**Background**

A sanitary-ware works lifts one-piece toilets onto kiln cars by hand. Each weighs 45 kg, and the aisle beside the cars must stay open to people and trolleys. The works wants a six-axis robot arm that travels on an elevated track, complete with a gripper for this ware. The control cabinet is supplied separately.

**Goals**

- Carry 210 kg at the tool flange, gripper and work together.
- Hold a toilet upright by its cistern: 380 mm wide, 200 mm front to back, varying by 5 mm either way. The toilet is 730 mm tall. Its glaze must not be marked.
- Travel 4.8 m along the cars at 0.8 m/s.
- Reach 2.8 m from the arm's vertical turning axis to the wrist centre.
- Set ware on decks 0.8 m above the floor, with their centre line 2 m from the track's.
- Keep hold of the ware if current or air fails.

**Constraints**

- Floor area 9 m by 2 m, with 2.2 m clear height under the track between its supports.
- Installed mass at most 7.5 t, without payload.
- Supplies: 380 V three-phase and air at 6 bar.
- Abrasive ceramic dust settles on everything.
- Other tools of the works must fit, so the tool flange follows ISO 9409-1-125-6-M10.
- 40 installations a year, at a works cost below €160,000 each.
- The maker is a general machine builder with machining, sheet-metal, welding, printing and assembly shops. Outside suppliers offer moulding, forging, casting of all kinds, extrusion, gears, springs, heat treatment, electronics and standard drives.

## Design

**Over the aisle, down beside the track**

The ware weighs 45 kg, but the flange must carry 210 kg, or 2,060 N. Far out, that load sizes the shoulder, the carriage and the girder.

I first consider hanging the arm under the track. Its base and shoulder would then fill the 2.2 m passage unless the whole track went higher. I stand it upright, with its base 3,060 mm above the floor and the girder's underside at 2,470 mm. An upright arm must reach down past its own track, so the shoulder sits 720 mm ahead of the waist axis, 130 mm beyond the carriage's apron. The links are 1,075 mm and 1,280 mm, the second offset by 225 mm. Stretched out, the wrist centre is 720 + 1,075 + √(1,280² + 225²) = 3,095 mm from the waist.

At a 0.8 m deck the wrist stands about 1.41 m above the ware's foot, so 1.45 m below the shoulder. The links still reach 1.88 m sideways there, which puts the wrist 2.6 m from the track's centre.

People walk here, so safety scanners must stop the arm before anyone comes within reach of it or its load. Their range depends on its stopping distance, still to be measured, and each stop costs output.

**A girder that must not twist**

Two open beams would carry the weight but twist when the arm reaches sideways. I close the section: a box 800 mm wide and 225 mm deep in 10 mm plate, with two 200 × 150 × 8 mm hollow chords on top. Its second moment of area is about 475 × 10⁶ mm⁴. The moving mass is about 2.2 t, so at midspan it sags 21,800 × 7,470³ / (48 × 210,000 × 475 × 10⁶) = 1.9 mm. The payload's 6.8 kN m of torque turns the box less than 0.02°, or about 1 mm at full reach. Two hollow portals of 8 mm plate carry it and keep the mass down. Portals and girder are each welded from laser-cut or sawn S235. The rail beds are milled after welding, when the heat has done its bending.

The aisle runs on through the portals. With doorways 650 mm wide and 1.8 m high their legs could stay broad, but a fitter would stoop, and the ware, 690 mm from front to back, would not pass crosswise. I make them 900 mm wide and 2,220 mm high. The legs are then 325 mm wide, with a second moment of area of 200 × 10⁶ mm⁴ across the track. For the arm's side thrust I allow 10 kN, against about 6 kN at the waist's full speed. If one portal takes it all, with no help from its lintel, it sways 10,000 × 2,410³ / (6 × 210,000 × 200 × 10⁶) = 0.6 mm, and its legs bend at 10 MPa. Even 100 kN from the buffers, along the track, gives only 44 MPa in the four legs, and S235 yields at 235. The feet are set outward, so that no anchor stands in the way.

A ball screw loses at this length: a 50 mm screw over 6 m whirls near 170 rpm, but with a 50 mm lead it would need 960 rpm. A rack has no such limit. The 14.3 N m motor, a 10:1 gearbox and a 30-tooth pinion give 300 mm per turn and about 2.8 kN, so the carriage gains 1.3 m/s². Two size 45 rails, 810 mm apart, carry six blocks.

At 1 m/s the carriage holds 1,110 J; the two 700 J buffers at each end take it. A limit sensor trips 10 mm past the travel and the buffers stand 198 mm past it, while a controlled stop with about 7 kN, within the drive's 8 kN peak, needs 160 mm.

**The shoulder has the least to spare**

With the arm level, the payload alone gives 2,060 × 2.57 = 5,300 N m at the shoulder, and the links add about 6,000. Without help this needs a far larger drive. A gas cylinder could help but needs recharging. I use three nested coil springs in an aluminium can. They pull about 26.8 kN at a 190 mm lever when the arm is level: 5,100 N m. This lets the waist, shoulder and elbow share one 5.5 kW motor type, which serves the cost aim.

The springs help less as the arm rises. About 40° up I estimate 7,060 N m on the drive. The motor gives 35 × 240 × 0.85 = 7,140 N m, but the reducer is rated at 7,000.

The elbow needs about 4,900 N m with the forearm level, and its reducer is rated at 5,400. The waist's drive lifts no weight and works only against inertia: at its rated 4,900 N m and an estimated 4,600 kg m² it gains about 1.1 rad/s². Its 28:112 gear pair drives a hollow 50:1 reducer, which leaves the middle free for cables.

Three motors on the wrist would add 3 × 11 × 9.81 × 2.36 = 760 N m at the shoulder, which has no room for it. On the elbow housing they add only half of that, and drive three concentric shafts through the 150 mm forearm tube. J4 and J5 each get 12 × 1.5 × 91 × 0.85 = 1,390 N m for a 1,360 N m rating. J6 gets 826 for 735. At the flange the payload loads J5 with only 2,060 × 0.215 = 443 N m; the rest is for tools that hold their load further out.

**Holding a toilet by its cistern**

One jaw is fixed and one slides on two rails, driven by a 63 mm air cylinder. It closes by pulling, with 1,750 N at 6 bar; I count on 1,600. For the weight alone, two rubber pads then need a friction coefficient of 441 / (2 × 1,600) = 0.14. The pan hangs ahead of the jaws and also tries to tip the ware. The jaw opens 42 mm from the grip and can close 8 mm further, so both ends of the ware's tolerance fit. The valve's spring position closes the jaw, and a check valve traps the air.

A 45° adapter joins flange and gripper. Over the cars the forearm points nearly straight down; with a straight tool J4 and J6 would line up there and the wrist would lose a direction.

**Making forty a year**

Forty sets do not pay for dies, so the base, turret, arm links and wrist are sand-cast and machined. The base is cast iron and most links are ductile iron. The forearm is A356 aluminium used as cast, with its flange and walls sized for that. Spur and helical gears are hobbed and case-hardened, with ground bores but unground flanks. That saves cost and leaves some noise and backlash. Most covers are laser-cut sheet, some of it bent. Motors, reducers, mitre gears, rails, rack, bearings and the tool changer are bought.

A three-compartment chain with 220 mm bend radius feeds the carriage. The arm's harness rises through an 88 mm bore to a mast, so that the waist's 370° twist is spread over about 750 mm of loose wire. Conduits bridge the shoulder and elbow.

The portals and girder go up first, then rails, blocks, rack and carriage. The waist follows, then the upper arm, then the balancer, which is closed in a press. The wrist is built on the bench and enters with its shafts. The end stops unscrew to let the blocks off the rails. Gear rooms have nipples and outlet plugs, and a felt pinion oils the rack.

**Against the brief**

- 210 kg payload: missed as a continuous rating about 40° up, by 1% on the shoulder reducer. A load centred 300 mm beyond the flange adds up to 620 N m, which overloads that motor and the elbow's reducer too. Toilet and gripper, about 95 kg, leave ample margin: even centred 1 m beyond the flange they give 930 × 3.57 = 3,300 N m at the shoulder, against the full payload's 5,300. These loads are estimates, so with a tenth in hand the elbow needs a reducer rated for 1.1 × (4,900 + 620) = 6,070 N m, and the shoulder one for 1.1 × (7,060 + 620) = 8,450 N m plus the elbow's added weight. Both need a higher ratio so that their motors suffice, which slows the shoulder. The turret's drum, the upper arm's two hubs and the elbow housing have to be redrawn round them.
- Ware size: met, from 192 to 242 mm. Upright hold against the tipping, and unmarked glaze: to be tested.
- Travel: met, 5,350 mm. Speed: met, 1.0 m/s.
- Reach: met, 3,095 mm. Deck: met, 2.6 m to the wrist at that height; ware centred 2 m out needs at most 2.0 + 0.43 = 2.43 m.
- Hold on failure: every motor has a spring brake and the grip stays shut; to be tested.
- Floor: met, 8,070 × 1,880 mm over the feet. Clear height: met, 2,470 mm between the portals and 2,220 mm in their doorways.
- Aisle open to people: missed until scanners guard it. Once the stopping distance is measured, their range, number and places among the cars have to be worked out, and how often people passing by will stop the arm.
- Mass: met by estimate, 6.2 t.
- Supplies: met, 380 V and 6 bar. Tool flange: met, six M10 on a 125 mm circle, with an 80 mm pilot and a 10 mm dowel.
- Dust: sealed reducers, block scrapers and aprons; to be tested.
- Volume: the processes suit 40 a year.
- Cost: not costed. Shared motors, the spring balancer, unground gears and plate portals serve it. Before release, bought parts, castings and shop hours have to be added up against the €160,000, larger reducers and scanners included.

Some limits stay open. With this gripper J5 must stay 20° off both ends of its range, or the tool can strike the forearm or its box. J4 and J6 at their ends together bend the tool's conduit too hard for daily work. The model's joint ranges still allow both, so the controller must be set to bar them before the arm is released. Placing accuracy depends on the play of reducers and rack and on how far arm and girder bend, and must be measured; the gears' backlash counts for little, as the reducers divide it by 50 or more.

The doorways pass trolleys up to about 800 mm wide. How wide the works' own are, it has still to say.

The model below still lacks the larger reducers and the scanners; I hold its release until both are in and the cost is added up.

design.py (build123d, millimetres) builds the pieces and their assembly, and ends with product, the parts list, where each made piece names the folder of its shop programs. Its other words: bodies: what moves as one, the first standing still; joins: how the copies of a body hold; joints: a tree, each at 0 in the pose drawn; loops: pins that close a linkage; couples: gears, screws, belts and cables; springs: their two ends; order: each copy with the way it comes from, and how far; show: about six seconds of the product at work; stands: false if it is held, hung or bolted down; mounted: what a wall, door or bench holds; yearly: how many are made in a year; spec: the ratings, loads, sizes and flows of such a product; drives: what moves each axis; tools: tool points with their payload; harnesses: wires and cables with their ends, holds and runs, cut to length; tolerances: datums, sizes and fits that matter, by piece. Part 1 of 5:

FILE: design.py
"""Shelf-mount six-axis arm on an elevated rack-and-pinion track, with a gripper for sanitary ware."""

import math
from bisect import bisect
from collections import defaultdict
from contextlib import contextmanager
from functools import cache
from itertools import accumulate
from typing import NamedTuple

from build123d import *


X, Y, Z = Vector(1, 0, 0), Vector(0, 1, 0), Vector(0, 0, 1)
ADD, CUT = Mode.ADD, Mode.SUBTRACT

# ---------------------------------------------------------------- Shop standards

STOCK = 3  # left on a casting wherever it is machined
LEAD = 0.5  # lead-in chamfer of seats and shaft ends
PRESS = 0.02  # a shaft that carries only a gear is ground so much over size
SNUG = 0.01  # a bearing's seat on a shaft is k5; its outer ring slides into an H7 bore, so that the balls keep their clearance
SHRINK = {17: 0, 24: 0.01, 35: 0.02, 50: 0.02, 125: 0.02}  # a gear's bore is so much under size; at 180 C it slides on
SLIP = 0.06  # clearance of spigots and pins
BACKLASH = 0.1  # taken off each gear's teeth
PITCH = {3: 0.5, 4: 0.7, 5: 0.8, 6: 1, 8: 1.25, 10: 1.5, 12: 1.75, 16: 2, 20: 2.5, 24: 3, 30: 2}
CLEARANCE = {3: 3.4, 4: 4.5, 5: 5.5, 6: 6.6, 8: 9, 10: 11, 12: 13.5, 16: 17.5, 20: 22, 24: 25}
HEAD = {3: 5.5, 4: 7, 5: 8.5, 6: 10, 8: 13, 10: 16, 12: 18, 16: 24, 20: 30, 24: 44}
KEYS = {17: (5, 3, 2.3), 24: (8, 4, 3.3), 35: (10, 3.7, 3.3), 50: (14, 4, 2.1), 125: (32, 7.6, 3.5)}  # DIN 6885 by shaft: width, depth in shaft, in hub
LOOSE_KEYS = {17: ("Small key", 5, 12), 35: ("Medium key", 6, 16), 50: ("Large key", 6, 22)}  # height and length; hollow shafts take the low form
LOW_KEYWAY = 2.4  # in the hubs on the hollow 35 shaft


def at_x(x, y=0, z=0, way=1):
    return Plane((x, y, z), Y, X * way)


def at_y(y, x=0, z=0, way=1):
    return Plane((x, y, z), X, Y * way)


def at_z(z, x=0, y=0, way=1):
    return Plane((x, y, z), X, Z * way)


def spot(frame, *point):
    """A point of a frame, seen from outside it."""
    return (frame * Pos(Vector(*point))).position


def aim(frame, *way):
    return (spot(frame, *way) - frame.position).normalized()


def polar(r, angle):
    return r * math.cos(math.radians(angle)), r * math.sin(math.radians(angle))


def spots(plane, points):
    return [plane.from_local_coords((u, v, 0)) for u, v in points]


def ring(plane, d, count, angles=(0,)):
    """A bolt circle: the angles, repeated count times round it."""
    return spots(plane, [polar(d / 2, a + 360 * k / count) for k in range(count) for a in angles])


def grid(plane, du, dv, nu=2, nv=2):
    return spots(plane, [((i - (nu - 1) / 2) * du, (j - (nv - 1) / 2) * dv) for j in range(nv) for i in range(nu)])


class Holes(NamedTuple):
    """Like holes that open toward out. kind: through, flat, ream, tap or tap through."""
    points: list
    out: Vector
    d: float
    depth: float
    kind: str = "through"


class Seat(NamedTuple):
    """A round recess below a plane. core: the hole that is there before; island: a spigot left standing."""
    plane: Plane
    d: float
    depth: float
    core: float = 0
    island: float = 0
    lead: float = LEAD


class Pad(NamedTuple):
    """An oblong with round corners, milled down to a plane."""
    plane: Plane
    length: float
    width: float
    height: float = STOCK
    corner: float = 11


class Groove(NamedTuple):
    """A groove below a plane: in a bore, or round a shaft if it has a root."""
    plane: Plane
    d: float
    width: float
    root: float = 0


class Screws(NamedTuple):
    """A screwed joint: points on the face where two pieces meet, and the way to the heads. Screws are class 12.9, set with thread locker."""
    points: list
    way: Vector
    m: int
    grip: float
    length: int
    sink: float = 0

    def at(self, frame):
        frame = frame.location if isinstance(frame, Plane) else frame
        return self._replace(points=[spot(frame, p) for p in self.points], way=aim(frame, self.way))

    def seats(self, above=0):
        return [p + self.way * (self.grip + above) for p in self.points]

    def clear(self):
        sunk = [Holes(self.seats(self.sink), self.way, HEAD[self.m] + 2, self.sink, "flat")] if self.sink else []
        return [*sunk, Holes(self.seats(), self.way, CLEARANCE[self.m], self.grip)]

    def tapped(self, through=0):
        return [Holes(self.points, self.way, self.m, through or self.length - self.grip + 2 * PITCH[self.m], "tap through" if through else "tap")]


def faced(plane, d, core=0, island=0, height=STOCK):
    """A round face, machined down to the plane."""
    return Seat(plane.offset(height), d, height, core, island, 0)


class Motor(NamedTuple):
    """An AC servo motor. Its flange lies on z = 0 and its shaft points up."""
    name: str
    kg: float
    side: float
    flange: float
    pilot: float
    body: float
    cap: tuple
    shaft: tuple
    screws: Screws
    power: tuple  # the socket's mouth, and the way out of it
    signal: tuple
    box: tuple = ()


class Reducer(NamedTuple):
    """A two-stage cycloidal reducer. Its case lies on z = 0, its spigot is sunk below, its output face is at z = out."""
    name: str
    ratio: int
    rated: int
    kg: float
    d: float
    flange: float
    spigot: float
    sunk: float
    nose: float
    out: float
    bore: float
    case: Screws
    output: Screws


class Guide(NamedTuple):
    """A profile rail along x on z = 0, and its runner block (ISO 12090)."""
    width: float
    rail: float
    height: float
    block: float
    gap: float
    body: float
    length: float


class Gear(NamedTuple):
    """A spur or helical gear along z: teeth from z0 to z1, on a turned blank whose outside is given as (diameter, z)."""
    module: float
    teeth: int
    z0: float
    z1: float
    bore: float
    outside: list
    recess: tuple = ()  # diameter and depth of a bearing seat at z = 0
    helix: float = 0
    keyway: float = 0  # its depth, if the key is of the low form


class Spring(NamedTuple):
    """A compression spring with closed ends: its outside, wire, active coils and lengths."""
    d: float
    wire: float
    coils: float
    free: float
    fitted: float

    @property
    def bore(self):
        return self.d - 2 * self.wire


# ---------------------------------------------------------------- Axes and pose

BASE_HEIGHT = 3060
SHOULDER_X, SHOULDER_Z = 720, 600
UPPER_ARM, ELBOW_OFFSET, FOREARM, HAND_LENGTH = 1075, 225, 1280, 215
ADAPTER_BEND, ADAPTER_RADIUS = 45, 100
J1, J2, J3, J4 = 10, 11, 120, -26
TRAVEL = (-3350, 2000)

BASE = Pos(0, 0, BASE_HEIGHT)
TURRET = BASE * Rot(0, 0, J1 - 90)
UPPER = TURRET * Pos(SHOULDER_X, 0, SHOULDER_Z) * Rot(0, J2, 0)
ELBOW = UPPER * Pos(UPPER_ARM, 0, 0) * Rot(0, J3, 0)
FORE = ELBOW * Pos(0, 0, ELBOW_OFFSET)
WRIST = FORE * Pos(FOREARM, 0, 0) * Rot(J4, 0, 0)
DROP = complex(-aim(WRIST, X).Z, aim(WRIST, Z).Z)
J5 = math.degrees(math.atan2(DROP.imag, DROP.real) - math.acos(math.cos(math.radians(ADAPTER_BEND)) / abs(DROP)))
HAND = WRIST * Rot(0, J5, 0)
ADAPTER_TOP = Pos(0, ADAPTER_RADIUS, 0) * Rot(-ADAPTER_BEND, 0, 0) * Pos(0, -ADAPTER_RADIUS, 0) * Rot(180, 0, 0)
FLANGE = Plane(spot(HAND, HAND_LENGTH, 0, 0), Z.cross(aim(HAND, X)), aim(HAND, X)).location
TOOL = FLANGE * ADAPTER_TOP.inverse()

# ---------------------------------------------------------------- Motors and reducers, sizes

SHAFT_SHOULDER = 10  # from a motor's flange
SMALL_FLANGE = Screws(ring(Plane.XY, 145, 4, [45]), -Z, 8, 12, 25)
MAIN_MOTOR = Motor("AC servo motor 5.5 kW 380 V 16 A, 35 N m, to 4000 rpm, with 24 V spring brake and absolute encoder", 29, 174, 18, 114.3, 225, (100, 45), (35, 70),
                   Screws(ring(Plane.XY, 200, 4, [45]), -Z, 12, 18, 35), ((125, 20, -190), X), ((125, -22, -190), X), (80, 110, -40, 40, -215, -165))
WRIST_MOTOR = Motor("AC servo motor 2.5 kW 380 V 6 A, 12 N m, to 4000 rpm, with 24 V spring brake and absolute encoder", 11, 130, 12, 110, 165, (66, 35), (24, 50),
                    SMALL_FLANGE, ((49, 0, -180), -Z), ((-49, 0, -180), -Z))
TRACK_MOTOR = Motor("AC servo motor 3 kW 380 V 7 A, 14.3 N m, 2000 rpm, with 24 V spring brake and absolute encoder", 12, 130, 12, 110, 170, (84, 32), (24, 50),
                    SMALL_FLANGE, ((88, 16, -85), Z), ((88, -18, -85), Z), (60, 106, -34, 34, -155, -100))

J1_REDUCER = Reducer("hollow cycloidal reducer, size 500", 50, 4900, 150, 500, 60, 420, 45, 380, 75, 126,
                     Screws(ring(Plane.XY, 460, 4, [-22.5, -7.5, 7.5, 22.5]), Z, 16, 43, 70, 17), Screws(ring(at_z(75), 320, 12, [15]), Z, 16, 35, 60, 4))
J2_REDUCER = Reducer("cycloidal reducer, size 700", 240, 7000, 100, 410, 32, 340, 80, 290, 70, 54,
                     Screws(ring(Plane.XY, 378, 20), Z, 16, 32, 55), Screws(ring(at_z(70), 225, 3, range(15, 120, 18)), Z, 16, 40, 65))
J3_REDUCER = Reducer("cycloidal reducer, size 550", 200, 5400, 63, 345, 28, 290, 72, 265, 60, 54,
                     Screws(ring(Plane.XY, 320, 24), Z, 12, 28, 45), Screws(ring(at_z(60), 235, 3, [10.5 * k for k in range(11)]), Z, 12, 55, 75))
J4_REDUCER = Reducer("hollow cycloidal reducer, size 140", 91, 1360, 13, 205, 42, 165, 25, 158, 50, 67,
                     Screws(ring(Plane.XY, 186, 12), Z, 8, 33, 55, 9), Screws(ring(at_z(50), 140, 12, [15]), Z, 8, 33, 45))
J5_REDUCER = Reducer("cycloidal reducer, size 140", 91, 1360, 10, 205, 26, 140, 25, 158, 36, 44,
                     Screws(ring(Plane.XY, 186, 12), Z, 8, 17, 30, 9), Screws(ring(at_z(36), 130, 3, [35, 60, 85]), Z, 10, 14, 30, 5))
J6_REDUCER = Reducer("cycloidal reducer, size 80", 81, 735, 8, 192, 28, 130, 16, 150, 43, 24,  # its output is the ISO 9409-1-125-6-M10 flange
                     Screws(ring(Plane.XY, 174, 12, [15]), Z, 8, 17, 30, 11), Screws(ring(at_z(43), 125, 6), Z, 10, 7, 20, 11))
FLANGE_D, FLANGE_PILOT, FLANGE_DOWEL = 160, 80, (0, 62.5)
CARRIER_END = 12  # the wall that closes a carrier
GREASE_WAY = 60  # from the axis: a passage through the shoulder's and the elbow's carrier

# ---------------------------------------------------------------- Track; heights from the underside of the arm's base

TRACK_MID, SECTION = -975, 3935  # the girder is two sections
GIRDER_WIDTH, GIRDER_TOP, GIRDER_BOTTOM, GIRDER_PLATE = 800, -365, -590, 10
WEB_HEIGHT = GIRDER_TOP - GIRDER_BOTTOM - 2 * GIRDER_PLATE
BULKHEADS = 7
CHORD_W, CHORD_H, CHORD_WALL, CHORD_R, CHORD_Y = 200, 150, 8, 20, 380
CHORD_TOP = GIRDER_TOP + CHORD_H
PORTAL_W, PORTAL_D, PORTAL_PLATE, DOOR_W, DOOR_H = 1550, 400, 8, 900, 2200
PORTAL_X = SECTION - PORTAL_D / 2
SLAB = 20  # feet, caps and sole plates
FOOT, FOOT_W, SOLE_W, GUSSET_W = 600, 500, 1200, 180  # the feet reach only 10 into the doorway, for the weld
PORTAL_H = BASE_HEIGHT + GIRDER_BOTTOM - 3 * SLAB
SOLE_SCREWS = Screws(grid(Plane.XY, 200, 1060), Z, 20, SLAB, 40)

TRACK_GUIDE, RAIL_Y, RAIL_PITCH = Guide(45, 38, 70, 86, 9.5, 97, 171), 405, 105  # the blocks have an oil reservoir at each end
BEDS, BED_HOLES = 5, 14  # bars that are welded on, and then milled and tapped
BED_L, BED_W, BED_H, BED_SHIFT, BED_RIB = BED_HOLES * RAIL_PITCH, 120, 26, -10, 6  # rail and rack lie against the two sides of a rib
BED_TOP, BED_X, RAIL_L = CHORD_TOP + BED_H, [BED_L * (k - BEDS // 2) for k in range(BEDS)], BEDS * BED_L // 2
RAIL_SCREWS, RAIL_CAP = Screws(grid(Plane.XY, RAIL_PITCH, 0, RAIL_L // RAIL_PITCH, 1), Z, 12, 21, 40, 17), (20, 4)
BLOCK_X, BLOCK_H = (-910, -300, 310), TRACK_GUIDE.height
RACK_SIDE, RACK_PITCH, RACK_MODULE, RACK_BACK = 29, 10, 3, -47  # outside the front rail
RACK_HELIX = math.degrees(math.acos(RACK_MODULE * math.pi / RACK_PITCH))
RACK_LINE = RACK_BACK - RACK_SIDE + RACK_MODULE
RACK_SCREWS = Screws(grid(at_z(0, 0, RACK_BACK - 10), 2 * RAIL_PITCH, 0, BED_HOLES // 2, 1), Z, 8, 20, 35, 9)
STOP_X, STOP_L, STOP_W, BUFFER_Z = RAIL_L + 20, 235, 100, 94  # the buffers stand 200 past the ends of the travel; a stop from 1 m/s takes 160
STOP_SIDE = [(0, 0), (STOP_L, 0), (STOP_L, 38), (125, 38, 10), (90, 150, 10), (0, 150, 10)]
STOP_SCREWS = Screws(grid(at_z(0, 183), 56, 56), Z, 16, 38, 60)  # a stop comes off to let the blocks out
SENSOR_X, SENSOR_Y, SENSOR_D, SENSOR_GAP, SENSOR_FACE, SENSOR_L = 95, -503, 18, 4, -39, 65
DOG, DOG_Z, DOG_X = (45, 40, 20), -335, (-5, 60, 125)  # they mark the home
CAM, CAM_Y, OVERTRAVEL = (300, 75, 20), RAIL_Y - RACK_BACK, 10  # on the back bed: each cam keeps the limit sensor tripped until the buffers are spent
CAM_SEATS = [at_z(BED_TOP, BLOCK_X[1] + travel + s * (OVERTRAVEL + CAM[0] / 2), CAM_Y + CAM[1] / 2) for travel, s in zip(TRAVEL, (-1, 1))]
CAM_SCREWS = Screws(grid(at_z(0, 0, 10 - CAM[1] / 2), 2 * RAIL_PITCH, 0, 2, 1), Z, 8, CAM[2], 35)

PLATE_X, PLATE_Y, PLATE_TOP, PLATE_T = (-1000, 400), (-588, 480), -27, 35
SKIM, GROUND = 2, 0.5  # the plate's seats are milled so deep; spacers and riser are ground so much on both faces
PLATE_SEAT, BLOCK_SEAT = PLATE_TOP - SKIM, PLATE_TOP - PLATE_T + SKIM
SPACER_L, SPACER_W, SPACER_H = 184, 90, BLOCK_SEAT - BED_TOP - BLOCK_H
BLOCK_SCREWS = Screws(grid(Plane.XY, 60, 60), Z, 10, SPACER_H + PLATE_T - SKIM - 16, 90, 16)
STRIKER = (110, 104, 20)  # on the outer spacers' ends: the buffers meet these, not the blocks
STRIKER_SCREWS = Screws(grid(Plane.XY, 56, 0, 2, 1), Z, 12, 7, 30, 13)
PINION_TEETH = 30
PINION_D = PINION_TEETH * RACK_PITCH / math.pi
DRIVE_X, DRIVE_Y = -120, RACK_LINE - RAIL_Y - PINION_D / 2
GEARBOX_RATIO, GEARBOX_FLANGE, GEARBOX_D, GEARBOX_L = 10, 16, 110, 122
DRIVE = Plane((DRIVE_X, DRIVE_Y, PLATE_SEAT + GEARBOX_FLANGE), -Y, -Z)
GEARBOX_SCREWS = Screws(grid(at_z(GEARBOX_FLANGE), 84, 176), -Z, 10, GEARBOX_FLANGE, 30)
FELT_TEETH, FELT_W, AXLE_D = 18, 24, 12  # a lubricator on the plate oils the rack through a hollow axle and a felt pinion
FELT_D = FELT_TEETH * RACK_PITCH / math.pi
OILER = Plane((-560, RACK_LINE - RAIL_Y - FELT_D / 2, PLATE_TOP - PLATE_T), -Y, -Z)
APRON_T, APRON_H, APRON_RETURN, APRON_SPLIT, NOTCH_X, NOTCH_H = 2, 257, 100, -26, 140, 105
APRON_FACE = at_y(PLATE_Y[0], 0, PLATE_TOP, -1)
LONG_APRON_SCREWS = Screws(spots(APRON_FACE, [(x, -17) for x in (-960, -720, -480, -240)]), -Y, 6, APRON_T, 12)
SHORT_APRON_SCREWS = Screws(spots(APRON_FACE, [(x, -17) for x in (20, 190, 360)]), -Y, 6, APRON_T, 12)
APRON_SPACER = (12, 6.4, 3)
APRON_END_SCREW = Screws([Vector(PLATE_X[1], PLATE_Y[0] + APRON_RETURN / 2, PLATE_TOP - 17)], X, 6, APRON_SPACER[2] + APRON_T, 16)
SENSOR_SEAT, BRACKET_T = at_z(-272, SENSOR_X, SENSOR_Y), 6
BRACKET_SCREWS = Screws(grid(at_y(PLATE_Y[0], SENSOR_X, -115, -1), 50, 0, 2, 1), -Y, 6, APRON_T, 8)
LIMIT_SEAT = at_z(BED_TOP + CAM[2] + SENSOR_GAP - SENSOR_FACE, BLOCK_X[1], CAM_Y + CAM[1] - 15)
LIMIT_SCREWS = Screws(grid(at_y(PLATE_Y[1], BLOCK_X[1], PLATE_TOP - 17), 50, 0, 2, 1), Y, 6, BRACKET_T, 16)

CHAIN_Y, CHAIN_W, CHAIN_H, CHAIN_R, CHAIN_LINK = -100, 176, 60, 220, 100
LANES, SEPARATOR = {"power": 53, "signal": -53, "air": 0}, 3  # the chain's three compartments
LANE_GRIPS = {"power": 33.5, "signal": 48, "air": 48}  # its end brackets clamp the three thick cables, and the conduits of the thin ones
CHAIN_BEND, CHAIN_FIXED, CHAIN_MOVING = -2880, -1620, -930
TRAY_X, TRAY_T, TRAY_W, TRAY_H = (-4900, -1035), 6, 198, 60
TRAY_TOP = GIRDER_TOP + TRAY_T
HORN_X, HORN_T, HORN_TOP = (-990, -820), 6, TRAY_TOP + 2 * CHAIN_R  # the bracket that tows the chain
CHAIN_ENDS = at_z(TRAY_TOP, CHAIN_FIXED, CHAIN_Y), at_z(HORN_TOP, CHAIN_MOVING, CHAIN_Y)
CHAIN_SCREWS = Screws(grid(Plane.XY, 40, CHAIN_W - 11), Z, 5, CHAIN_H - 5, 60, 5)
HORN_SCREWS = Screws(grid(at_z(PLATE_TOP, sum(HORN_X) / 2, CHAIN_Y), 120, 290), Z, 8, HORN_T, 20)
INLET, INLET_L = Pos(-1270, CHAIN_Y, TRAY_TOP), 125  # where the cabinet's cables plug in
INLET_SCREWS = Screws(grid(at_z(0, INLET_L + 15), 0, 120, 1, 2), Z, 5, 7, 12)
EARTH_BOSS, EARTH_BOSS_SIZE = Pos(-1060, CHAIN_Y, TRAY_TOP), (30, 30, 25)
EARTH_SCREW = Screws([Z * 0], Z, 8, 1, 12)  # with a cable lug under its head

# ---------------------------------------------------------------- Base and turret

BASE_SIDE, BASE_FLANGE, PLINTH_CORNER, PLINTH_H, BASE_WALL, BASE_ROOF, NECK_D = 640, 38, 160, 140, 16, 24, 460
BASE_EARTH = at_z(PLINTH_H, -284, -40)
BASE_BOLTS = Screws(grid(Plane.XY, 580, 470) + grid(Plane.XY, 470, 580), Z, 24, 35, 100, 4)
BASE_PINS = spots(Plane.XY, [(0, 295), (0, -295)])
WAIST = at_z(263, way=-1)
BASE_TOP = WAIST.offset(J1_REDUCER.out).origin.Z
PANEL_Z = 77
PANEL = at_x(-BASE_SIDE / 2, 0, PANEL_Z, -1)  # connector panel
PANEL_SIZE, PANEL_WINDOW, PANEL_T, STANDOFF = (292, 100), (256, 76), 5, 12
WINDOW_RIB_T, WINDOW_RIB = 18, [(-305, -STOCK), (-285, -STOCK), (-285, 10), (-170, PLINTH_H - BASE_ROOF + 4), (-305, PLINTH_H - BASE_ROOF + 4)]  # carries the roof at each side of the window
PANEL_SCREWS = Screws(grid(PANEL, 276, 70), -X, 6, PANEL_T, 16)
PANEL_SOCKETS = {port: Plane((-BASE_SIDE / 2 - PANEL_T, y, PANEL_Z + 3), Z, -X) for port, y in (("power", 107), ("wrist", 60), ("signal", -12))}
PANEL_UNION, UNION_D = at_x(-BASE_SIDE / 2 - PANEL_T, 24, PANEL_Z, -1), 14
SOCKET_FLANGE, SOCKET_SHELL, SOCKET_HOLE, SOCKET_H, SOCKET_TAIL = (93, 43), (73, 43), (65, 35), 29, 10  # rectangular heavy-duty connectors, size 10B, EN 175301-801
SOCKET_SCREWS = Screws(grid(Plane.XY, 83, 32), Z, 4, 3.5, 8)
TONGUE_W, TONGUE_T = 66, 6  # welded to the panel: the harness is clamped to it inside the base, and goes in with it
JUNCTION_BOARD = Plane((STANDOFF - PANEL_T - BASE_SIDE / 2, -80, PANEL_Z + 3), Y, X)
JUNCTION_BOARD_SIZE, BOARD_T = (86, 58), 1.6
JUNCTION_SCREWS = Screws(grid(Plane.XY, 76, 48), Z, 3, BOARD_T, 6)
BATTERY = at_y(BASE_SIDE / 2 - 5, 0, 86)  # keeps the encoders' turn counts
BATTERY_SCREWS = Screws(grid(Plane.XY, 166, 0, 2, 1), Z, 6, 4, 12)

DECK = 385
TURRET_HUB = [(0, 250), (552, 250, 4), (552, 276, 8), (505, 284, 6), (520, 305, 20), (640, 358, 8), (640, DECK, 8), (0, DECK)]
TURRET_LIP = [(0, 300), (215, 235, 100), (340, 75, 150), (480, 28, 100), (640, 20), (640, -60), (480, -150, 100), (200, -245), (0, -300)]
TOWER = [(50, -205, -128, 350, 400, 4), (170, -208, -120, 345, 475, 4), (265, -204, -108, 338, 548, 4), (390, -185, 8, 345, 645, 5),
         (500, -140, 22, 368, 730, 5), (595, -72, 22, 390, 780, 5), (SHOULDER_X, -68, 22, 400, 800, 5)]
TOWER_ROOM = [(100, -188, -144, 368, 410, 4), (185, -188, -140, 366, 462, 4), (265, -184, -128, 362, 524, 4), (330, -174, -80, 362, 570, 4), (400, -162, -14, 366, 630, 4),
              (500, -120, 3, 390, 706, 4), (595, -52, 3, 410, 758, 4), (640, -48, 3, 414, 768, 4)]
OUTRIGGER = [(0, 352), (250, 352, 60), (412, 380), (412, 540), (395, 540), (372, 435, 90), (285, DECK + 2, 60), (0, DECK + 2)]
OUTRIGGER_X = (-385, 160)
SIDE_WALL = [(165, 380, 10), (245, 610, 25), (-130, 805, 150), (-340, 875, 80), (-480, 700, 130), (-345, 480, 80), (-392, 380, 10)]
SIDE_CHANNEL = [(-320, 428, 20), (90, 428, 30), (260, 540), (260, 590), (205, 590, 20), (-110, 735, 40), (-400, 680, 25), (-315, 500, 40)]
SIDE_Y = (395, 412, 458)  # inner face, floor of the cable channel, outer face
SIDE_SCREWS = Screws([Vector(x, SIDE_Y[2], z) for x, z in [(135, 408), (-90, 402), (-320, 410), (-420, 690), (-140, 778), (130, 648)]], Y, 6, 2, 12)
TIE_SLOTS = [(95, 635), (15, 665), (-15, 595), (-115, 630), (-45, 535), (-130, 475), (-230, 540), (-170, 440)]  # in the side cover, for cable ties
DRUM_D = 440
SHOULDER = at_y(30, SHOULDER_X, SHOULDER_Z)
J2_MOTOR = Plane((SHOULDER_X, -83, SHOULDER_Z), -X, Y)
J1_GEAR = Gear(2.5, 112, 0, 26, 125, [(285, 0), (285, 26)])
J1_PINION = Gear(2.5, 28, 36, 66, 35, [(54, 0), (54, 36), (75, 36), (75, 66)])
J1_GEAR_TOP = 340
J1_MOTOR = Plane((*polar(J1_GEAR.module * (J1_GEAR.teeth + J1_PINION.teeth) / 2, 225), DECK + 3), (1, -1, 0), -Z)
PIPE_D, PIPE_BORE, PIPE_Z = 100, 88, (145, 405)
HOOD_W, HOOD_L, HOOD_PAD = 240, 290, 22  # the shoulder motor's cover, and the square rim that it is screwed to
HOOD_SCREWS = [Screws(grid(at_z(SHOULDER_Z + s * HOOD_W / 2, SHOULDER_X, J2_MOTOR.origin.Y + 10, s), 160, 0, 2, 1), Z * s, 6, 2, 12) for s in (1, -1)]
J2_STOP_D, J2_STOPS = 50, {83: at_y(34, 505, 425), -123: at_y(34, 465, 708)}  # by the angle at which the arm meets them
J2_STOP_SCREW = Screws([stop.origin for stop in J2_STOPS.values()], Y, 20, 30, 60)

# ---------------------------------------------------------------- Upper arm and balancer

ARM = [(40, 104, 176, -172, 150, 5), (150, 102, 272, -192, 112, 6), (300, 106, 290, -190, 74, 7), (500, 130, 290, -182, 62, 7),
       (700, 166, 292, -172, 68, 7), (865, 230, 312, -160, 108, 7), (965, 234, 324, -155, 140, 7), (UPPER_ARM, 235, 326, -152, 152, 7)]
ARM_ROOM = [(200, 122, 260, -170, 70, 5), (300, 122, 273, -173, 57, 5), (500, 146, 274, -166, 46, 5), (700, 183, 276, -156, 52, 5), (850, 243, 292, -143, 84, 5), (915, 250, 300, -140, 106, 5)]
ROOT_D, ROOT_Y, ROOT_DISH = 385, (95, 180), 264
HEAD_D, HEAD_Y, HEAD_DISH = 328, (230, 332), 264
ELBOW_SEAT = at_y(175)
LUG_PIN, LUG_R, LUG_Y = (-15, 190), 54, (135, 185, 245, 295)
ARM_COVER = at_y(296, 490, -55)
ARM_COVER_SIZE, ARM_COVER_T = (530, 170), 6
ARM_COVER_SCREWS = Screws(grid(Plane.XY, 245, 146, 3, 2), Z, 6, ARM_COVER_T, 16)
SPOUTS = [Pos(-185, 10, ARM_COVER_T) * Rot(0, 0, 135), Pos(180, -10, ARM_COVER_T) * Rot(0, 0, 45)]  # on the cover: where the harness goes in and out
SPOUT_SCREWS = Screws(grid(Plane.XY, 84, 82), Z, 5, 6.5, 12)
ARM_DOG = (80, 40, 50)  # a block on the arm meets each of the turret's stops
STRIKES = [spot(Rot(0, -angle, 0), stop.origin.X - SHOULDER_X, 0, stop.origin.Z - SHOULDER_Z) for angle, stop in J2_STOPS.items()]
ARM_DOG_SEATS = [Plane(Plane(p + Y * ROOT_Y[0], p.cross(Y), -Y).location * Pos(s * (J2_STOP_D + ARM_DOG[0]) / 2, 0, 0)) for p, s in zip(STRIKES, (1, -1))]
ARM_BOSS = at_y(308, 785, 50)  # for the user's equipment
ARM_DOG_SCREWS = Screws(grid(Plane.XY, 40, 0, 2, 1), Z, 16, 30, 55, 20)

BALANCER_Y, TRUNNION_X, TRUNNION_Z, TRUNNION_HALF = 215, -300, 780, 185
PULL = spot(TURRET.inverse() * UPPER, LUG_PIN[0], BALANCER_Y, LUG_PIN[1]) - Vector(TRUNNION_X, BALANCER_Y, TRUNNION_Z)
BALANCER = TURRET * Plane((TRUNNION_X, BALANCER_Y, TRUNNION_Z), Y, PULL).location  # z runs along the rod
CHEEK_T = 56  # the turret's two bearers of the trunnion pins
POST = [(-400, DECK - 20, 20), (-255, 290), (-195, 330), (-195, DECK + 5, 20), (-246, 520, 150),  # the inner one, on a corbel and with a long foot
        (-246, TRUNNION_Z + 54, 52), (-356, TRUNNION_Z + 54, 52)]
TRUNNIONS = [at_y(BALANCER_Y + s * (TRUNNION_HALF + 2 + CHEEK_T), TRUNNION_X, TRUNNION_Z, s) for s in (1, -1)]
PIN_D, PIN_CAP, PIN_CAP_T = 45, 100, 12
PIN_SCREWS = Screws(ring(Plane.XY, 76, 6), Z, 8, PIN_CAP_T, 25)
MAST_T, MAST_SIDE = 8, [(-345, 620, 10), (-240, 620, 40), (42, 872, 20), (42, 920, 10), (-45, 920, 20), (-235, 705, 30), (-345, 705, 10)]
MAST_SCREWS = Screws(grid(at_y(TRUNNIONS[1].origin.Y, TRUNNION_X, 662, -1), 60, 50), -Y, 8, MAST_T, 20)
CAN_D, CAN_BORE, CAN_Z = 326, 304, (-460, 605)
LID_SIDE, LID_CORNER, LID_T, LID_SPIGOT = 356, 76, 30, 4
LID_SCREWS = Screws(grid(Plane.XY, 200, 296) + grid(Plane.XY, 296, 200), Z, 16, 15, 40, 15)
ROD_D, ROD_L, ROD_THREAD, ROD_ENDS = 50, 885, 30, (62, 42)  # length between the shoulders
ROD_TIP, ROD_FLATS, LOCK_PIN = (27, 18), 46, (8, 5, 55)  # a spanner holds the rod while the eye is tightened; a pin through its plain tip locks it
LOCK_DEPTH = ROD_ENDS[1] + ROD_TIP[1] / 2
EYE_L, EYE_T, EYE_D = 180, 56, 92
GUIDE_D, GUIDE_L, WIPER = 70, 138, (60, 7)
GUIDE_SCREWS = Screws(ring(Plane.XY, 104, 4, [45]), Z, 8, 20, 35)
END_CAP_SCREWS = Screws(ring(Plane.XY, 130, 4, [45]), Z, 6, 3, 12)
PISTON_Z = PULL.length - EYE_L - ROD_L
ROD_SPAN = math.hypot(SHOULDER_X - TRUNNION_X, SHOULDER_Z - TRUNNION_Z) - PULL.length
ROD_TRAVEL = [round(ROD_SPAN + s * (math.hypot(*LUG_PIN) + 1)) for s in (-1, 1)]
SEAT_T, SPRING_PLATE_T, SPRING_STEP = 10, 14, 8  # at both ends a spigot of this height centres each spring
CUP_D, CUP_DEPTH = 100, 144  # a cup on the rod's end carries the spring plate so far behind it
SPRING_GUIDE_L = 275  # the slender inner spring runs on a nylon sleeve from each end; the others are too stout to buckle
SPRING_BOTTOM, SPRING_TOP = PISTON_Z - CUP_DEPTH, CAN_Z[1] - LID_SPIGOT - SEAT_T
SPRING_FEET = {"Inner spring": 2 * SPRING_STEP, "Middle spring": SPRING_STEP, "Outer spring": 0}
# 66 N/mm together: they pull 16 kN with the arm upright and 40 kN with it right down, at 580 to 660 MPa
INNER_SPRING, MIDDLE_SPRING, OUTER_SPRING = (Spring(*size, SPRING_TOP - SPRING_BOTTOM - 2 * foot)
                                             for size, foot in zip(((168, 18, 23, 1185), (228, 25, 16.5, 1105), (294, 28, 14.5, 1295)), SPRING_FEET.values()))

# ---------------------------------------------------------------- Elbow and forearm

CASE_X, CASE_HALF = (180, 320), 142  # the wrist motors' gear case
CASE_BACK = [(-CASE_HALF, 380, 25), (-CASE_HALF, 228, 30), (-76, 96, 25), (76, 96, 25), (CASE_HALF, 228, 30), (CASE_HALF, 380, 25)]
CASE_FRONT = [(-122, 362, 55), (-122, 215, 60), (-62, 114, 55), (62, 114, 55), (122, 215, 60), (122, 362, 55)]
TOP_MOTOR_Y, WIDE_CENTRES, NEAR_CENTRES = 68, 105, 54
TOP_MOTOR_Z = ELBOW_OFFSET + math.sqrt(WIDE_CENTRES ** 2 - TOP_MOTOR_Y ** 2)
J3_MOTOR = Plane((0, 70, 0), Z, Y)
J4_MOTOR, J5_MOTOR = (Plane((CASE_X[0], s * TOP_MOTOR_Y, TOP_MOTOR_Z), -Z, X) for s in (1, -1))
J6_MOTOR = Plane((CASE_X[0], 0, ELBOW_OFFSET - NEAR_CENTRES), Y, X)
J6_GEAR_X, J5_GEAR_X, J4_GEAR_X, J4_BEARING_X = 210, 234, 268, 312
J4_PINION = Gear(2, 42, 77, 97, 24, [(42, 0), (42, 77), (88, 77), (88, 97)])
J5_PINION = Gear(2, 42, 43, 63, 24, [(42, 0), (42, 43), (88, 43), (88, 63)])
J6_PINION = Gear(2, 27, 18, 40, 24, [(42, 0), (42, 18), (58, 18), (58, 40)])
J4_GEAR = Gear(2, 63, 0, 18, 50, [(130, 0), (130, 18), (78, 18), (78, 41), (58, 41), (58, 44)], (62, 14.5))  # its bearing floats, for the forearm grows more than the shaft when warm
J5_GEAR = Gear(2, 63, 0, 18, 35, [(130, 0), (130, 18), (54, 18), (54, 32), (45, 32), (45, 34)], (40, 12.2), keyway=LOW_KEYWAY)
J6_GEAR = Gear(2, 27, 0, 20, 17, [(58, 0), (58, 20), (25, 20), (25, 24)])
CHEEK_GEAR = Gear(2, 61, 9, 21, 17, [(34, 0), (34, 8), (36, 9), (126, 9), (126, 21)])
TRACK_PINION = Gear(RACK_MODULE, PINION_TEETH, 22, 50, 35, [(62, 0), (62, 22), (PINION_D + 2 * RACK_MODULE, 22), (PINION_D + 2 * RACK_MODULE, 50)], helix=-RACK_HELIX)
FOREARM_FLANGE, LARGE_WASHER = 22, (24, 13, 2.5)  # ISO 7089, M12, hardened
FOREARM_SCREWS = Screws(ring(at_x(CASE_X[1]), 184, 10), X, 12, FOREARM_FLANGE + LARGE_WASHER[2], 40)
FOREARM_SPIGOT, TUBE_D, TUBE_BORE = 140, 150, 126
RETAINER = at_x(J4_BEARING_X, way=-1)  # shuts the J4 shaft's bearing in
RETAINER_SCREWS = Screws(ring(Plane.XY, 100, 4, [45]), Z, 5, 2, 10)
ROLL_SEAT = at_x(965)
GREASE_WALL, GREASE_WALL_HOLE, ROLL_SEAL = (910, 926), 62, (50, 72, 8)  # a wall with a lip seal closes the J4 reducer's grease room
COWL_X, COWL_TOP, COWL_BOTTOM, SHEET = (-142, 172), 402, 160, 2
COWL_SCREWS = [Screws([Vector(196, s * CASE_HALF, z) for z in (255, 295)], Y * s, 6, SHEET, 12) for s in (1, -1)]
OUTRIDER_Z, OUTRIDER_T = 336, 6  # the bracket that takes the harness at the elbow
OUTRIDER_SCREWS = Screws([Vector(226, CASE_HALF, z) for z in (258, 292)], Y, 8, OUTRIDER_T, 20)
ELBOW_BUFFER = (50, 20)
J3_STOPS = {-91: Plane((109, 196, 237), Y, (-0.87, 0, 0.5)), 171: Plane((231, 196, 119), Y, (0.5, 0, -0.87))}  # by the angle at which the arm meets their buffers
STOP_LUG = [(0, -25, 4), (30, -25, 20), (90, 40), (90, 55), (0, 55)]  # on the upper arm's inner side: a lug meets each buffer squarely
STOP_LUG_SEATS = [Plane(Pos(UPPER_ARM, 0, 0) * Rot(0, angle, 0) * Plane(stop.offset(ELBOW_BUFFER[1]).origin, stop.z_dir, stop.z_dir.cross(Y)).location) for angle, stop in J3_STOPS.items()]
BOX = Pos(582, 0, 87)  # on the forearm
BOX_L, BOX_W, BOX_H, BOX_LID, BOX_WALL = 376, 296, 140, 28, 4
WASHER = (12, 6.4, 1.6)  # ISO 7089, M6
BOX_SCREWS = Screws(grid(Plane.XY, 220, 70), Z, 6, BOX_WALL + WASHER[2], 16)
IO_BOARD, IO_BOARD_SIZE = Pos(-20, -90, 16), (100, 70)
IO_SCREWS = Screws(grid(Plane.XY, 90, 60), Z, 3, BOARD_T, 6)
VALVE = Pos(-20, 70, 16)
VALVE_SCREWS = Screws(grid(Plane.XY, 0, 60, 1, 2), Z, 4, 30, 40)
REGULATOR = at_y(84, 640, 0)
REGULATOR_SCREWS = Screws(grid(Plane.XY, 130, 0, 2, 1), Z, 6, 4, 16)

# ---------------------------------------------------------------- Wrist

NECK = [(-236, -60, 60, -60, 60, 2), (-200, -59, 59, -58, 58, 2.2), (-150, -53, 53, -51, 51, 2.6), (-100, -48, 48, -43, 43, 3), (-55, -50, 50, -45, 45, 3)]
BARREL_D, BARREL_ROOM, BARREL_Y, WRIST_DISC = 156, 138, (-62, 62), 232
BEND_SEAT = at_y(88)
FLANGE_SEAT = at_x(HAND_LENGTH - J6_REDUCER.out)
FLANGE_RELIEF, RELIEF_WALL = 198, 5  # room for the J6 reducer's case, and the wall that shuts the cheek's grease room off from it
CROSS_X = CHEEK_GEAR.module * CHEEK_GEAR.teeth  # between the two cross shafts
J6_SEAT = FLANGE_SEAT.origin.X - CROSS_X
MITRE_MODULE = 2.5
LARGE_MITRE, SMALL_MITRE = (36, 35, 36, 68), (20, 17, 18, 35)  # teeth, bore, and front and back from the apex
SMALL_HEEL = (13, 6)  # the end of the small mitre gears' hubs: its diameter over the bore's, and its length
# The J6 pinion's thrust goes by a needle thrust bearing into the J5 shaft, by a circlip into the J5 pinion, and with that one's thrust
# by a shim pack and a ball bearing onto a shoulder of the housing. The shims set the mesh.
LARGE_PINION, PINION_RECESS = (*LARGE_MITRE[:3], 74), (48, 44)
NEEDLE, THRUST_BEARING, SHIM = (24, 18, 12), (30, 17.1, 4), (45, 35.1, 2)  # outside, bore, width
SHAFT_CIRCLIP, NOSE_CIRCLIP, CROSS_CIRCLIP = (40.8, 33, 1.5), (58, 48, 2), (44.5, 36.3, 1.75)
NOSE_SHOULDER, BARREL_CAP, BARREL_CAP_X = 50, (62, 8), 71  # the shafts go in at the barrel's front, which a cap then seals
CROSS_WALL, CROSS_BEARINGS, CROSS_END, CROSS_GEAR = 50, (54, 76), 94, 98  # along the cross shafts, from the wrist's middle
CHEEK_Y, PIVOT_Y = (66, 120), 72
GEAR_CHEEK = [(-88, 88, 84), (-88, -88, 84), (202, -80, 78), (202, 80, 78)]
CHEEK_ROOM, CHEEK_COVER_T, GASKET_T, GASKET_SET = 132, 6, 1, 0.85
CHEEK_COVER_SCREWS = Screws([Vector(x, -CHEEK_Y[1], s * z) for x, z in [(-68, 36), (0, 76), (61, 66), (122, 74), (186, 36)] for s in (1, -1)],
                            -Y, 5, GASKET_SET + CHEEK_COVER_T, 16)
YOKE_Y, YOKE_T, YOKE_D = 121, 22, 246
YOKE_SEAT, YOKE_DOWEL = at_y(YOKE_Y, 147), (12, 32)  # two dowels take J5's torque
YOKE_SCREWS, YOKE_DOWELS = Screws(grid(YOKE_SEAT, 22, 21, 2, 3), Y, 10, 14, 30, 8), grid(YOKE_SEAT, 0, 84, 1, 2)

# ---------------------------------------------------------------- Tool; heights from the end of the adapter's bend

ADAPTER_D, ADAPTER_FOOT, TOOL_FLANGE_T, TOOL_FLANGE_PILOT = 160, 28, 18, 40
ADAPTER_SCREWS = Screws([Vector(s * x, -y, TOOL_FLANGE_T) for x, y in ((30, 9), (52, 33), (10, 54)) for s in (1, -1)], Z, 10, 16, 30, 110)
CHANGER_D, CHANGER_Z = 175, (-ADAPTER_FOOT, -114, -132)
CHANGER_SCREWS = Screws(ring(at_z(CHANGER_Z[0]), 133, 2, [45, 90, 135]), -Z, 8, 33, 45, 71)
MODULE_X, MODULE_W = -150, 84  # the changer's air and signal module
HOLDER_T, HOLDER_SIDE = 8, [(-182, -35, 8), (-88, -35, 8), (-88, -105, 20), (-152, -190, 40), (-152, -265, 8), (-238, -265, 8), (-238, -215, 40)]  # holds the conduit's end
HOLDER_SCREWS = Screws([Vector(x, MODULE_W / 2, z) for x, z in ((-165, -49), (-105, -49), (-115, -92))], Y, 8, HOLDER_T, 25)
SPOOL_H, SPOOL_PILOT = 77, 40
SPOOL_SCREWS = Screws(ring(at_z(CHANGER_Z[2]), 108, 6), -Z, 8, 10, 20)
PALM_T, PALM_W, PALM_Y = 18, 236, (-142, 180)
PALM_TOP = CHANGER_Z[2] - SPOOL_H
PALM_UNDER = PALM_TOP - PALM_T
PALM_SCREWS = Screws(ring(at_z(PALM_TOP), 48, 4, [45]), -Z, 10, 7, 25, 11)
CISTERN_W, CISTERN_D, CISTERN_TOP, RIM_Z, PAN_BOTTOM = 380, 200, -458, -790, -1190
JAW_W, JAW_T, JAW_BOTTOM, PAD_PLATE_T, PAD_T, PAD_H = 222, 20, -525, 12, 5, 85
JAW_Y = CISTERN_D / 2 + PAD_T + PAD_PLATE_T
BAR_D, BAR_H = 30, 120
BAR_SCREWS = Screws(grid(at_z(PALM_UNDER, 0, BAR_D / 2 - JAW_Y), 60, 0, 4, 1), Z, 10, PALM_T, 35)
JAW_SCREWS = Screws(grid(at_y(-JAW_Y, 0, PALM_UNDER - 40), 44, 0, 4, 1), -Y, 8, JAW_T, 35)
JAW_TIE_SCREWS = Screws([Vector(x, -JAW_Y, PALM_UNDER - BAR_H + 12) for x in (-95, -60, 60, 95)], Y, 8, BAR_D - 2, 40, 2)  # a second row, from behind
PAD_SCREWS = Screws([Vector(x, -JAW_Y, JAW_BOTTOM + 22) for x in (-98, -50, 50, 98)], -Y, 6, JAW_T, 30)
JAW_GUIDE, JAW_RAIL_L, JAW_RAIL_X = Guide(28, 26, 45, 60, 6, 93, 120.4), 180, 78  # two rails take the back jaw's moment
JAW_RAILS = [Plane((s * JAW_RAIL_X, PALM_Y[1] - JAW_RAIL_L / 2, PALM_UNDER), Y, -Z) for s in (-1, 1)]
JAW_RAIL_SCREWS = Screws(grid(Plane.XY, 80, 0, 3, 1), Z, 8, 14, 30, 12)
SLIDE_D, SLIDE_H, SLIDE_TOP = 85, 55, PALM_UNDER - JAW_GUIDE.height
JAW_BLOCKS = [Plane((s * JAW_RAIL_X, JAW_Y - SLIDE_D / 2, PALM_UNDER), Y, -Z) for s in (-1, 1)]
JAW_BLOCK_SCREWS = Screws(grid(at_z(JAW_GUIDE.height), 60, 40), Z, 8, 42, 50, SLIDE_H - 42)
CYLINDER_Z, CYLINDER_SIDE, CYLINDER_L = PALM_UNDER - 80, 75.5, 99  # ISO 21287, 63 x 50
CYLINDER = at_y(BAR_D - JAW_Y, 0, CYLINDER_Z)
CYLINDER_SCREWS = Screws(grid(CYLINDER, 56.5, 56.5), Y, 6, CYLINDER_L, 110)
ROD_SCREW = Screws([Vector(0, JAW_Y - SLIDE_D, CYLINDER_Z)], Y, 10, 68, 80, SLIDE_D - 68)
BACK_JAW_SCREWS = Screws(grid(at_y(-JAW_Y, 0, CYLINDER_Z), 52, 0, 4, 1), -Y, 8, JAW_T, 35)
JAW_STROKE = 42  # from the grip; the other 8 of the stroke are for a thinner cistern

# ---------------------------------------------------------------- Harness clamps: bore, and where each stands; x runs along the harness

BIG_CLAMP, CONDUIT_CLAMP, MID_CLAMP, SMALL_CLAMP, THIN_CLAMP, LEAD_CLAMP, FINE_CLAMP = 56, 48, 29, 16, 12, 10, 5
CLAMP_NAME = {BIG_CLAMP: "Large clamp", CONDUIT_CLAMP: "Conduit clamp", MID_CLAMP: "Medium clamp", SMALL_CLAMP: "Small clamp", THIN_CLAMP: "Thin clamp",
              LEAD_CLAMP: "Lead clamp", FINE_CLAMP: "Fine clamp"}
CLAMP_RISE = {BIG_CLAMP: 36, CONDUIT_CLAMP: 32, MID_CLAMP: 26, SMALL_CLAMP: 18, THIN_CLAMP: 14, LEAD_CLAMP: 14, FINE_CLAMP: 14}
CLAMP_PITCH = {BIG_CLAMP: 70, CONDUIT_CLAMP: 62, MID_CLAMP: 45, SMALL_CLAMP: 33, THIN_CLAMP: 28, LEAD_CLAMP: 24, FINE_CLAMP: 19}
CLAMP_SCREWS = {d: Screws(grid(Plane.XY, 0, CLAMP_PITCH[d], 1, 2), Z, 6, 10, 16, 2 * h - 10) for d, h in CLAMP_RISE.items()}
PLATE_CLAMPS = [(d, Plane((x, y, PLATE_TOP - PLATE_T), along, -Z))
                for d, x, y, along in ((LEAD_CLAMP, -22, -470, -Y), (FINE_CLAMP, 22, -470, -Y), (LEAD_CLAMP, -110, -290, X))]
PLATE_CLAMPS += [(FINE_CLAMP, at_z(PLATE_TOP, -480, 370))]
PLATE_WAY = (-560, -230, 70)  # a hole in the carriage for the track motor's cables
BASE_CLAMP = at_z(47, -150)
MAST_CLAMP = Plane((0, TRUNNIONS[1].origin.Y, 900), Z, Y)  # over the waist: the loose wires take its twist on 750 of straight length
DECK_CLAMP = Plane((-150, 115, 435), Y, Z)
FRONT_CLAMP = Plane((100, 30, DECK), -Y, Z)
TOWER_CLAMP = at_y(-212, 230, 440, -1)
SIDE_CLAMP = Plane((232, SIDE_Y[1], 562), (2, 0, -1), Y)
ELBOW_CLAMP = Plane((232, 275, OUTRIDER_Z), (-0.5, -0.87, 0), Z)
TOOL_CLAMP = Plane((-195, MODULE_W / 2, -245), Z, -Y)


# ---------------------------------------------------------------- Features; each works on the part that is being built


def block(x0, x1, y0, y1, z0, z1, mode=ADD):
    with Locations(((x0 + x1) / 2, (y0 + y1) / 2, (z0 + z1) / 2)):
        Box(abs(x1 - x0), abs(y1 - y0), abs(z1 - z0), mode=mode)


def disc(plane, d, z0, z1, mode=ADD):
    with Locations(plane.offset((z0 + z1) / 2)):
        Cylinder(d / 2, abs(z1 - z0), mode=mode)


def outline(corners):
    """A face through corners (u, v) or (u, v, radius)."""
    turning = sum(a[0] * b[1] - a[1] * b[0] for a, b in zip(corners, [*corners[1:], corners[0]]))
    with BuildSketch() as sketch:
        Polygon(*[c[:2] for c in (corners if turning > 0 else corners[::-1])], align=None)
        for u, v, r in (c for c in corners if len(c) > 2 and c[2]):
            fillet(sketch.vertices().sort_by_distance((u, v, 0))[0], r)
    return sketch.face()


def oblong(length, width, r=0, u=0, v=0):
    return [(u + i * length / 2, v + j * width / 2, r) for i, j in ((-1, -1), (1, -1), (1, 1), (-1, 1))]


def octagon(side, corner, r=0):
    a, b = side / 2, side / 2 - corner
    return [(u, v, r) for u, v in ((a, -b), (a, b), (b, a), (-b, a), (-a, b), (-a, -b), (-b, -a), (b, -a))]


def prism(plane, corners, z0, z1, mode=ADD, edge=0):
    """An extruded outline; edge rounds its far rim."""
    solid = extrude(plane.offset(z0) * outline(corners), z1 - z0, dir=plane.z_dir, mode=Mode.PRIVATE).solid()
    far = Axis(plane.origin, plane.z_dir * (z1 - z0))
    add(solid.fillet(edge, solid.faces().sort_by(far)[-1].edges()) if edge else solid, mode=mode)


def slab(corners, y0, y1, mode=ADD, edge=0):
    """An outline in x and z, extruded along y."""
    prism(Plane.XZ, corners, -y0, -y1, mode, edge)


def turned(plane, profile, mode=ADD):
    """A profile of (diameter, z) or (diameter, z, radius), revolved about the plane's normal."""
    half = plane.location * (Plane.XZ * outline([(p[0] / 2, *p[1:]) for p in profile]))
    revolve(half, Axis(plane.origin, plane.z_dir), mode=mode)


def broken(steps, way=-1, edge=LEAD):
    """Steps (diameter, z) of a shaft, or with way = 1 of a bore, with a chamfer at both ends."""
    (d0, z0), (d1, z1) = steps[0], steps[-1]
    return [(d0 + 2 * way * edge, z0), (d0, z0 + edge), *steps[1:-1], (d1, z1 - edge), (d1 + 2 * way * edge, z1)]


def lathe_part(outside, inside=None):
    turned(Plane.XY, outside + (inside or [(0, outside[0][1]), (0, outside[-1][1])])[::-1])


def sleeve(d, bore, z0, z1, mode=ADD):
    turned(Plane.XY, [(bore, z0), (d, z0), (d, z1), (bore, z1)], mode)


def cutter(plane, d, depth):
    return Solid.make_cylinder(d / 2, depth + 0.5, plane.offset(-depth))


def chips(c):
    """The solids that a hole pattern, seat, pad or groove takes away."""
    if isinstance(c, Holes):
        mouths = [Plane(p, z_dir=c.out) for p in c.points]
        if c.kind != "tap":
            return [cutter(mouth, c.d, c.depth + 0.5 * ("through" in c.kind)) for mouth in mouths]
        hole = cutter(Plane.XY, c.d, c.depth).fuse(cutter(Plane.XY, c.d - PITCH[c.d], c.depth + 2 * PITCH[c.d]))  # the core hole goes deeper
        return [mouth * hole for mouth in mouths]
    if isinstance(c, Seat):
        rim = [(c.d, -c.lead), (c.d + 2 * c.lead + 1, 0.5)] if c.lead else [(c.d, 0.5)]
        middle = [(c.island - 2 * LEAD - 1, 0.5), (c.island, -LEAD)] if c.island else [(0, 0.5)]
        half = Plane.XZ * outline([(d / 2, z) for d, z in [(c.island, -c.depth), (c.d, -c.depth), *rim, *middle]])
        return [c.plane * Solid.revolve(half, 360, Axis.Z)]
    if isinstance(c, Pad):
        return [c.plane * Solid.extrude(outline(oblong(c.length, c.width, min(c.corner, c.width / 2 - 0.01))), Z * (c.height + 0.5))]
    return [c.plane * Solid.revolve(Plane.XZ * outline([(c.root / 2, -c.width), (c.d / 2, -c.width), (c.d / 2, 0), (c.root / 2, 0)]), 360, Axis.Z)]


def machine(cuts):
    if cuts:
        add([solid for c in cuts for solid in chips(c)], mode=CUT)


def folded(plane, path, t, z0, z1, radius=None):
    """Sheet of thickness t, bent along a path of square corners; it lies to the left of the path."""
    r, points = radius or t, [Vector(*p) for p in path]
    left = [Z.cross((b - a).normalized()) * t for a, b in zip(points, points[1:])]
    near, far = [path[0]], [tuple(points[0] + left[0])[:2]]
    for p, a, b in zip(points[1:], left, left[1:]):
        outer = a.cross(b).Z > 0
        near.append((p.X, p.Y, r + t * outer))
        far.append((*tuple(p + a + b)[:2], r + t * (not outer)))
    prism(plane, [*near, path[-1], tuple(points[-1] + left[-1])[:2], *far[::-1]], z0, z1)

def rib_section(x, y0, y1, z0, z1, n):
    """A link's outline across x. n: 2 is an ellipse, 6 nearly square."""
    edges = []
    for way in (1, -1):
        turns = [k * math.pi / 400 for k in range(401)]
        fine = [Vector(x, (y0 + y1) / 2 + (y1 - y0) / 2 * math.copysign(abs(math.cos(t)) ** (2 / n), math.cos(t)),
                       (z0 + z1) / 2 + way * (z1 - z0) / 2 * round(math.sin(t), 9) ** (2 / n)) for t in turns]
        run = [0, *accumulate((b - a).length for a, b in zip(fine, fine[1:]))]
        marks = [(bisect(run, s := run[-1] * k / 16) - 1, s) for k in range(1, 16)]
        points = [fine[0], *(fine[i] + (fine[i + 1] - fine[i]) * ((s - run[i]) / (run[i + 1] - run[i])) for i, s in marks), fine[-1]]
        edges.append(Edge.make_spline(points, [Z * (s * way * run[-1] / 16) for s in (1, -1)], parameters=list(range(17)), scale=False))
    return Wire(edges)


def sculpted(rows, mode=ADD, count=16):
    """A smooth body through rows (x, y0, y1, z0, z1, n), lofted at even steps along curves that never overshoot them."""
    rates = [[(v - u) / (b[0] - a[0]) for u, v in zip(a, b)] for a, b in zip(rows, rows[1:])]
    slopes = [rates[0], *([2 * p * q / (p + q) if p * q > 0 else 0 for p, q in zip(a, b)] for a, b in zip(rates, rates[1:])), rates[-1]]
    ribs = []
    for i in range(count):
        x = rows[0][0] + (rows[-1][0] - rows[0][0]) * i / (count - 1)
        k = min(bisect([r[0] for r in rows], x), len(rates)) - 1
        h = rows[k + 1][0] - rows[k][0]
        t = (x - rows[k][0]) / h
        ribs.append(rib_section(*[(1 + 2 * t) * (1 - t) ** 2 * a + t * (1 - t) ** 2 * h * p + t * t * (3 - 2 * t) * b + t * t * (t - 1) * h * q
                                  for a, b, p, q in zip(rows[k], rows[k + 1], slopes[k], slopes[k + 1])]))
    add(Solid.make_loft(ribs), mode=mode)


def half_tooth(module, teeth, r, helix=0):
    """Half the angle of a 20 degree involute tooth at radius r, in degrees."""
    lean = math.cos(math.radians(helix))
    pitch_r = module * teeth / 2 / lean
    base_r = pitch_r * math.cos(math.atan(math.tan(math.radians(20)) / lean))
    at_pitch, at_r = (math.acos(min(1, base_r / radius)) for radius in (pitch_r, r))
    return math.degrees(math.pi / 2 / teeth - BACKLASH / 2 / pitch_r + math.tan(at_pitch) - at_pitch - math.tan(at_r) + at_r)


def keyway(d, z0, z1, low=0):
    width, _, depth = KEYS[d]
    block(0, d / 2 + (low or depth), -width / 2, width / 2, z0, z1, CUT)


def fitted_key(d, z0, z1):
    """The key that a bought shaft comes with."""
    width, _, depth = KEYS[d]
    block(d / 2 - 3, d / 2 + depth - 0.3, -width / 2, width / 2, z0, z1)


def key_seat(d, z):
    width, depth, _ = KEYS[d]
    return Pad(Plane((d / 2 - depth, 0, z), Z, X), LOOSE_KEYS[d][2], width, depth, width / 2)


def reducer_seat(r, plane, face, core):
    """What a housing needs to take a reducer's case."""
    screws = r.case.at(plane)
    return [faced(plane, face, r.spigot - 2 * STOCK), Seat(plane, r.spigot, r.sunk + 2, core), *screws.tapped()]


def motor_seat(motor, plane, depth):
    return [Seat(Plane(plane.origin, plane.x_dir, -plane.z_dir), motor.pilot, depth, motor.pilot - 2 * STOCK), *motor.screws.at(plane).tapped()]


def grease_holes(depth, *planes):
    """Ways into a gear room: grease goes in at a nipple, and out where a plug is taken away."""
    return [cut for p in planes for cut in (Holes([p.origin], p.z_dir, 5, depth), Holes([p.origin], p.z_dir, 6, 9, "tap"))]


# ---------------------------------------------------------------- Portals and girder


def plate(length, width, t, corner=0, cuts=()):
    with BuildPart() as part:
        prism(Plane.XY, oblong(length, width, corner), 0, t)
        machine(cuts)
    return part.part


def make_portal_face():
    with BuildPart() as part:
        block(-PORTAL_W / 2, PORTAL_W / 2, 0, PORTAL_H, 0, PORTAL_PLATE)
        block(-DOOR_W / 2, DOOR_W / 2, 0, DOOR_H, 0, PORTAL_PLATE, CUT)
    return part.part


def make_portal_side():
    return plate(PORTAL_D - 2 * PORTAL_PLATE, PORTAL_H, PORTAL_PLATE)


def make_portal_jamb():
    return plate(PORTAL_D - 2 * PORTAL_PLATE, DOOR_H, PORTAL_PLATE)


def make_portal_lintel():
    return plate(PORTAL_D - 2 * PORTAL_PLATE, DOOR_W + 2 * PORTAL_PLATE, PORTAL_PLATE)


def make_portal_foot():  # with holes for M24 floor anchors
    return plate(FOOT, FOOT_W, SLAB, 20, [Holes(grid(at_z(SLAB), FOOT - 80, FOOT_W - 80), Z, 28, SLAB)])


PORTAL_CAP_CUTS = SOLE_SCREWS.at(Pos(0, 0, SLAB)).tapped(SLAB)


def make_portal_cap():
    return plate(PORTAL_D, PORTAL_W, SLAB, 0, PORTAL_CAP_CUTS)


def make_sole_plate():
    return plate(PORTAL_D, SOLE_W, SLAB, 0, SOLE_SCREWS.clear())


def make_gusset():
    height = GIRDER_TOP - GIRDER_BOTTOM
    with BuildPart() as part:
        prism(Plane.XY, [(0, 0), (GUSSET_W, 0), (GUSSET_W, 30), (55, height), (0, height)], 0, SLAB)
    return part.part


def make_girder_flange():
    return plate(SECTION, GIRDER_WIDTH, GIRDER_PLATE)


def make_girder_web():
    return plate(SECTION, WEB_HEIGHT, GIRDER_PLATE)


def make_bulkhead():  # vented
    return plate(GIRDER_WIDTH - 2 * GIRDER_PLATE, WEB_HEIGHT, GIRDER_PLATE, 0, [Holes([Z * GIRDER_PLATE], Z, 30, GIRDER_PLATE)])


def make_chord():
    with BuildPart() as part:
        prism(Plane.YZ, oblong(CHORD_W, CHORD_H, CHORD_R), -SECTION / 2, SECTION / 2)
        prism(Plane.YZ, oblong(CHORD_W - 2 * CHORD_WALL, CHORD_H - 2 * CHORD_WALL, CHORD_R - CHORD_WALL), -SECTION / 2, SECTION / 2, CUT)
    return part.part


RAIL_BED_SEATS = [Pad(at_z(0, 0, edge + s * width / 2), BED_L + 30, width, BED_RIB) for edge, s, width in ((-TRACK_GUIDE.width / 2, 1, 50), (RACK_BACK, -1, 30))]
RAIL_BED_HOLES = [*RAIL_SCREWS._replace(points=grid(Plane.XY, RAIL_PITCH, 0, BED_HOLES, 1)).tapped(BED_H), *RACK_SCREWS.tapped(BED_H)]


def rail_bed_bar():
    with BuildPart() as part:
        prism(Plane.XY, oblong(BED_L, BED_W, v=BED_SHIFT), -BED_H, BED_RIB)
    return part.part


def make_rail_bed():
    with BuildPart() as part:
        add(rail_bed_bar())
        machine([*RAIL_BED_SEATS, *RAIL_BED_HOLES])
    return part.part


STOP_PAD_CUTS = STOP_SCREWS.at(Pos(-STOP_L / 2, 0, BED_H)).tapped(BED_H)


def make_stop_pad():
    return plate(STOP_L, BED_W, BED_H, 0, STOP_PAD_CUTS)


END_STOP_CUTS = [Holes([Z * BUFFER_Z], -X, 12, 41, "tap"), *STOP_SCREWS.clear()]


def end_stop_blank():
    with BuildPart() as part:
        slab(STOP_SIDE, -STOP_W / 2, STOP_W / 2)
    return part.part


def make_end_stop():
    with BuildPart() as part:
        add(end_stop_blank())
        machine(END_STOP_CUTS)
    return part.part


def make_limit_cam():
    return plate(*CAM, 0, CAM_SCREWS.clear())
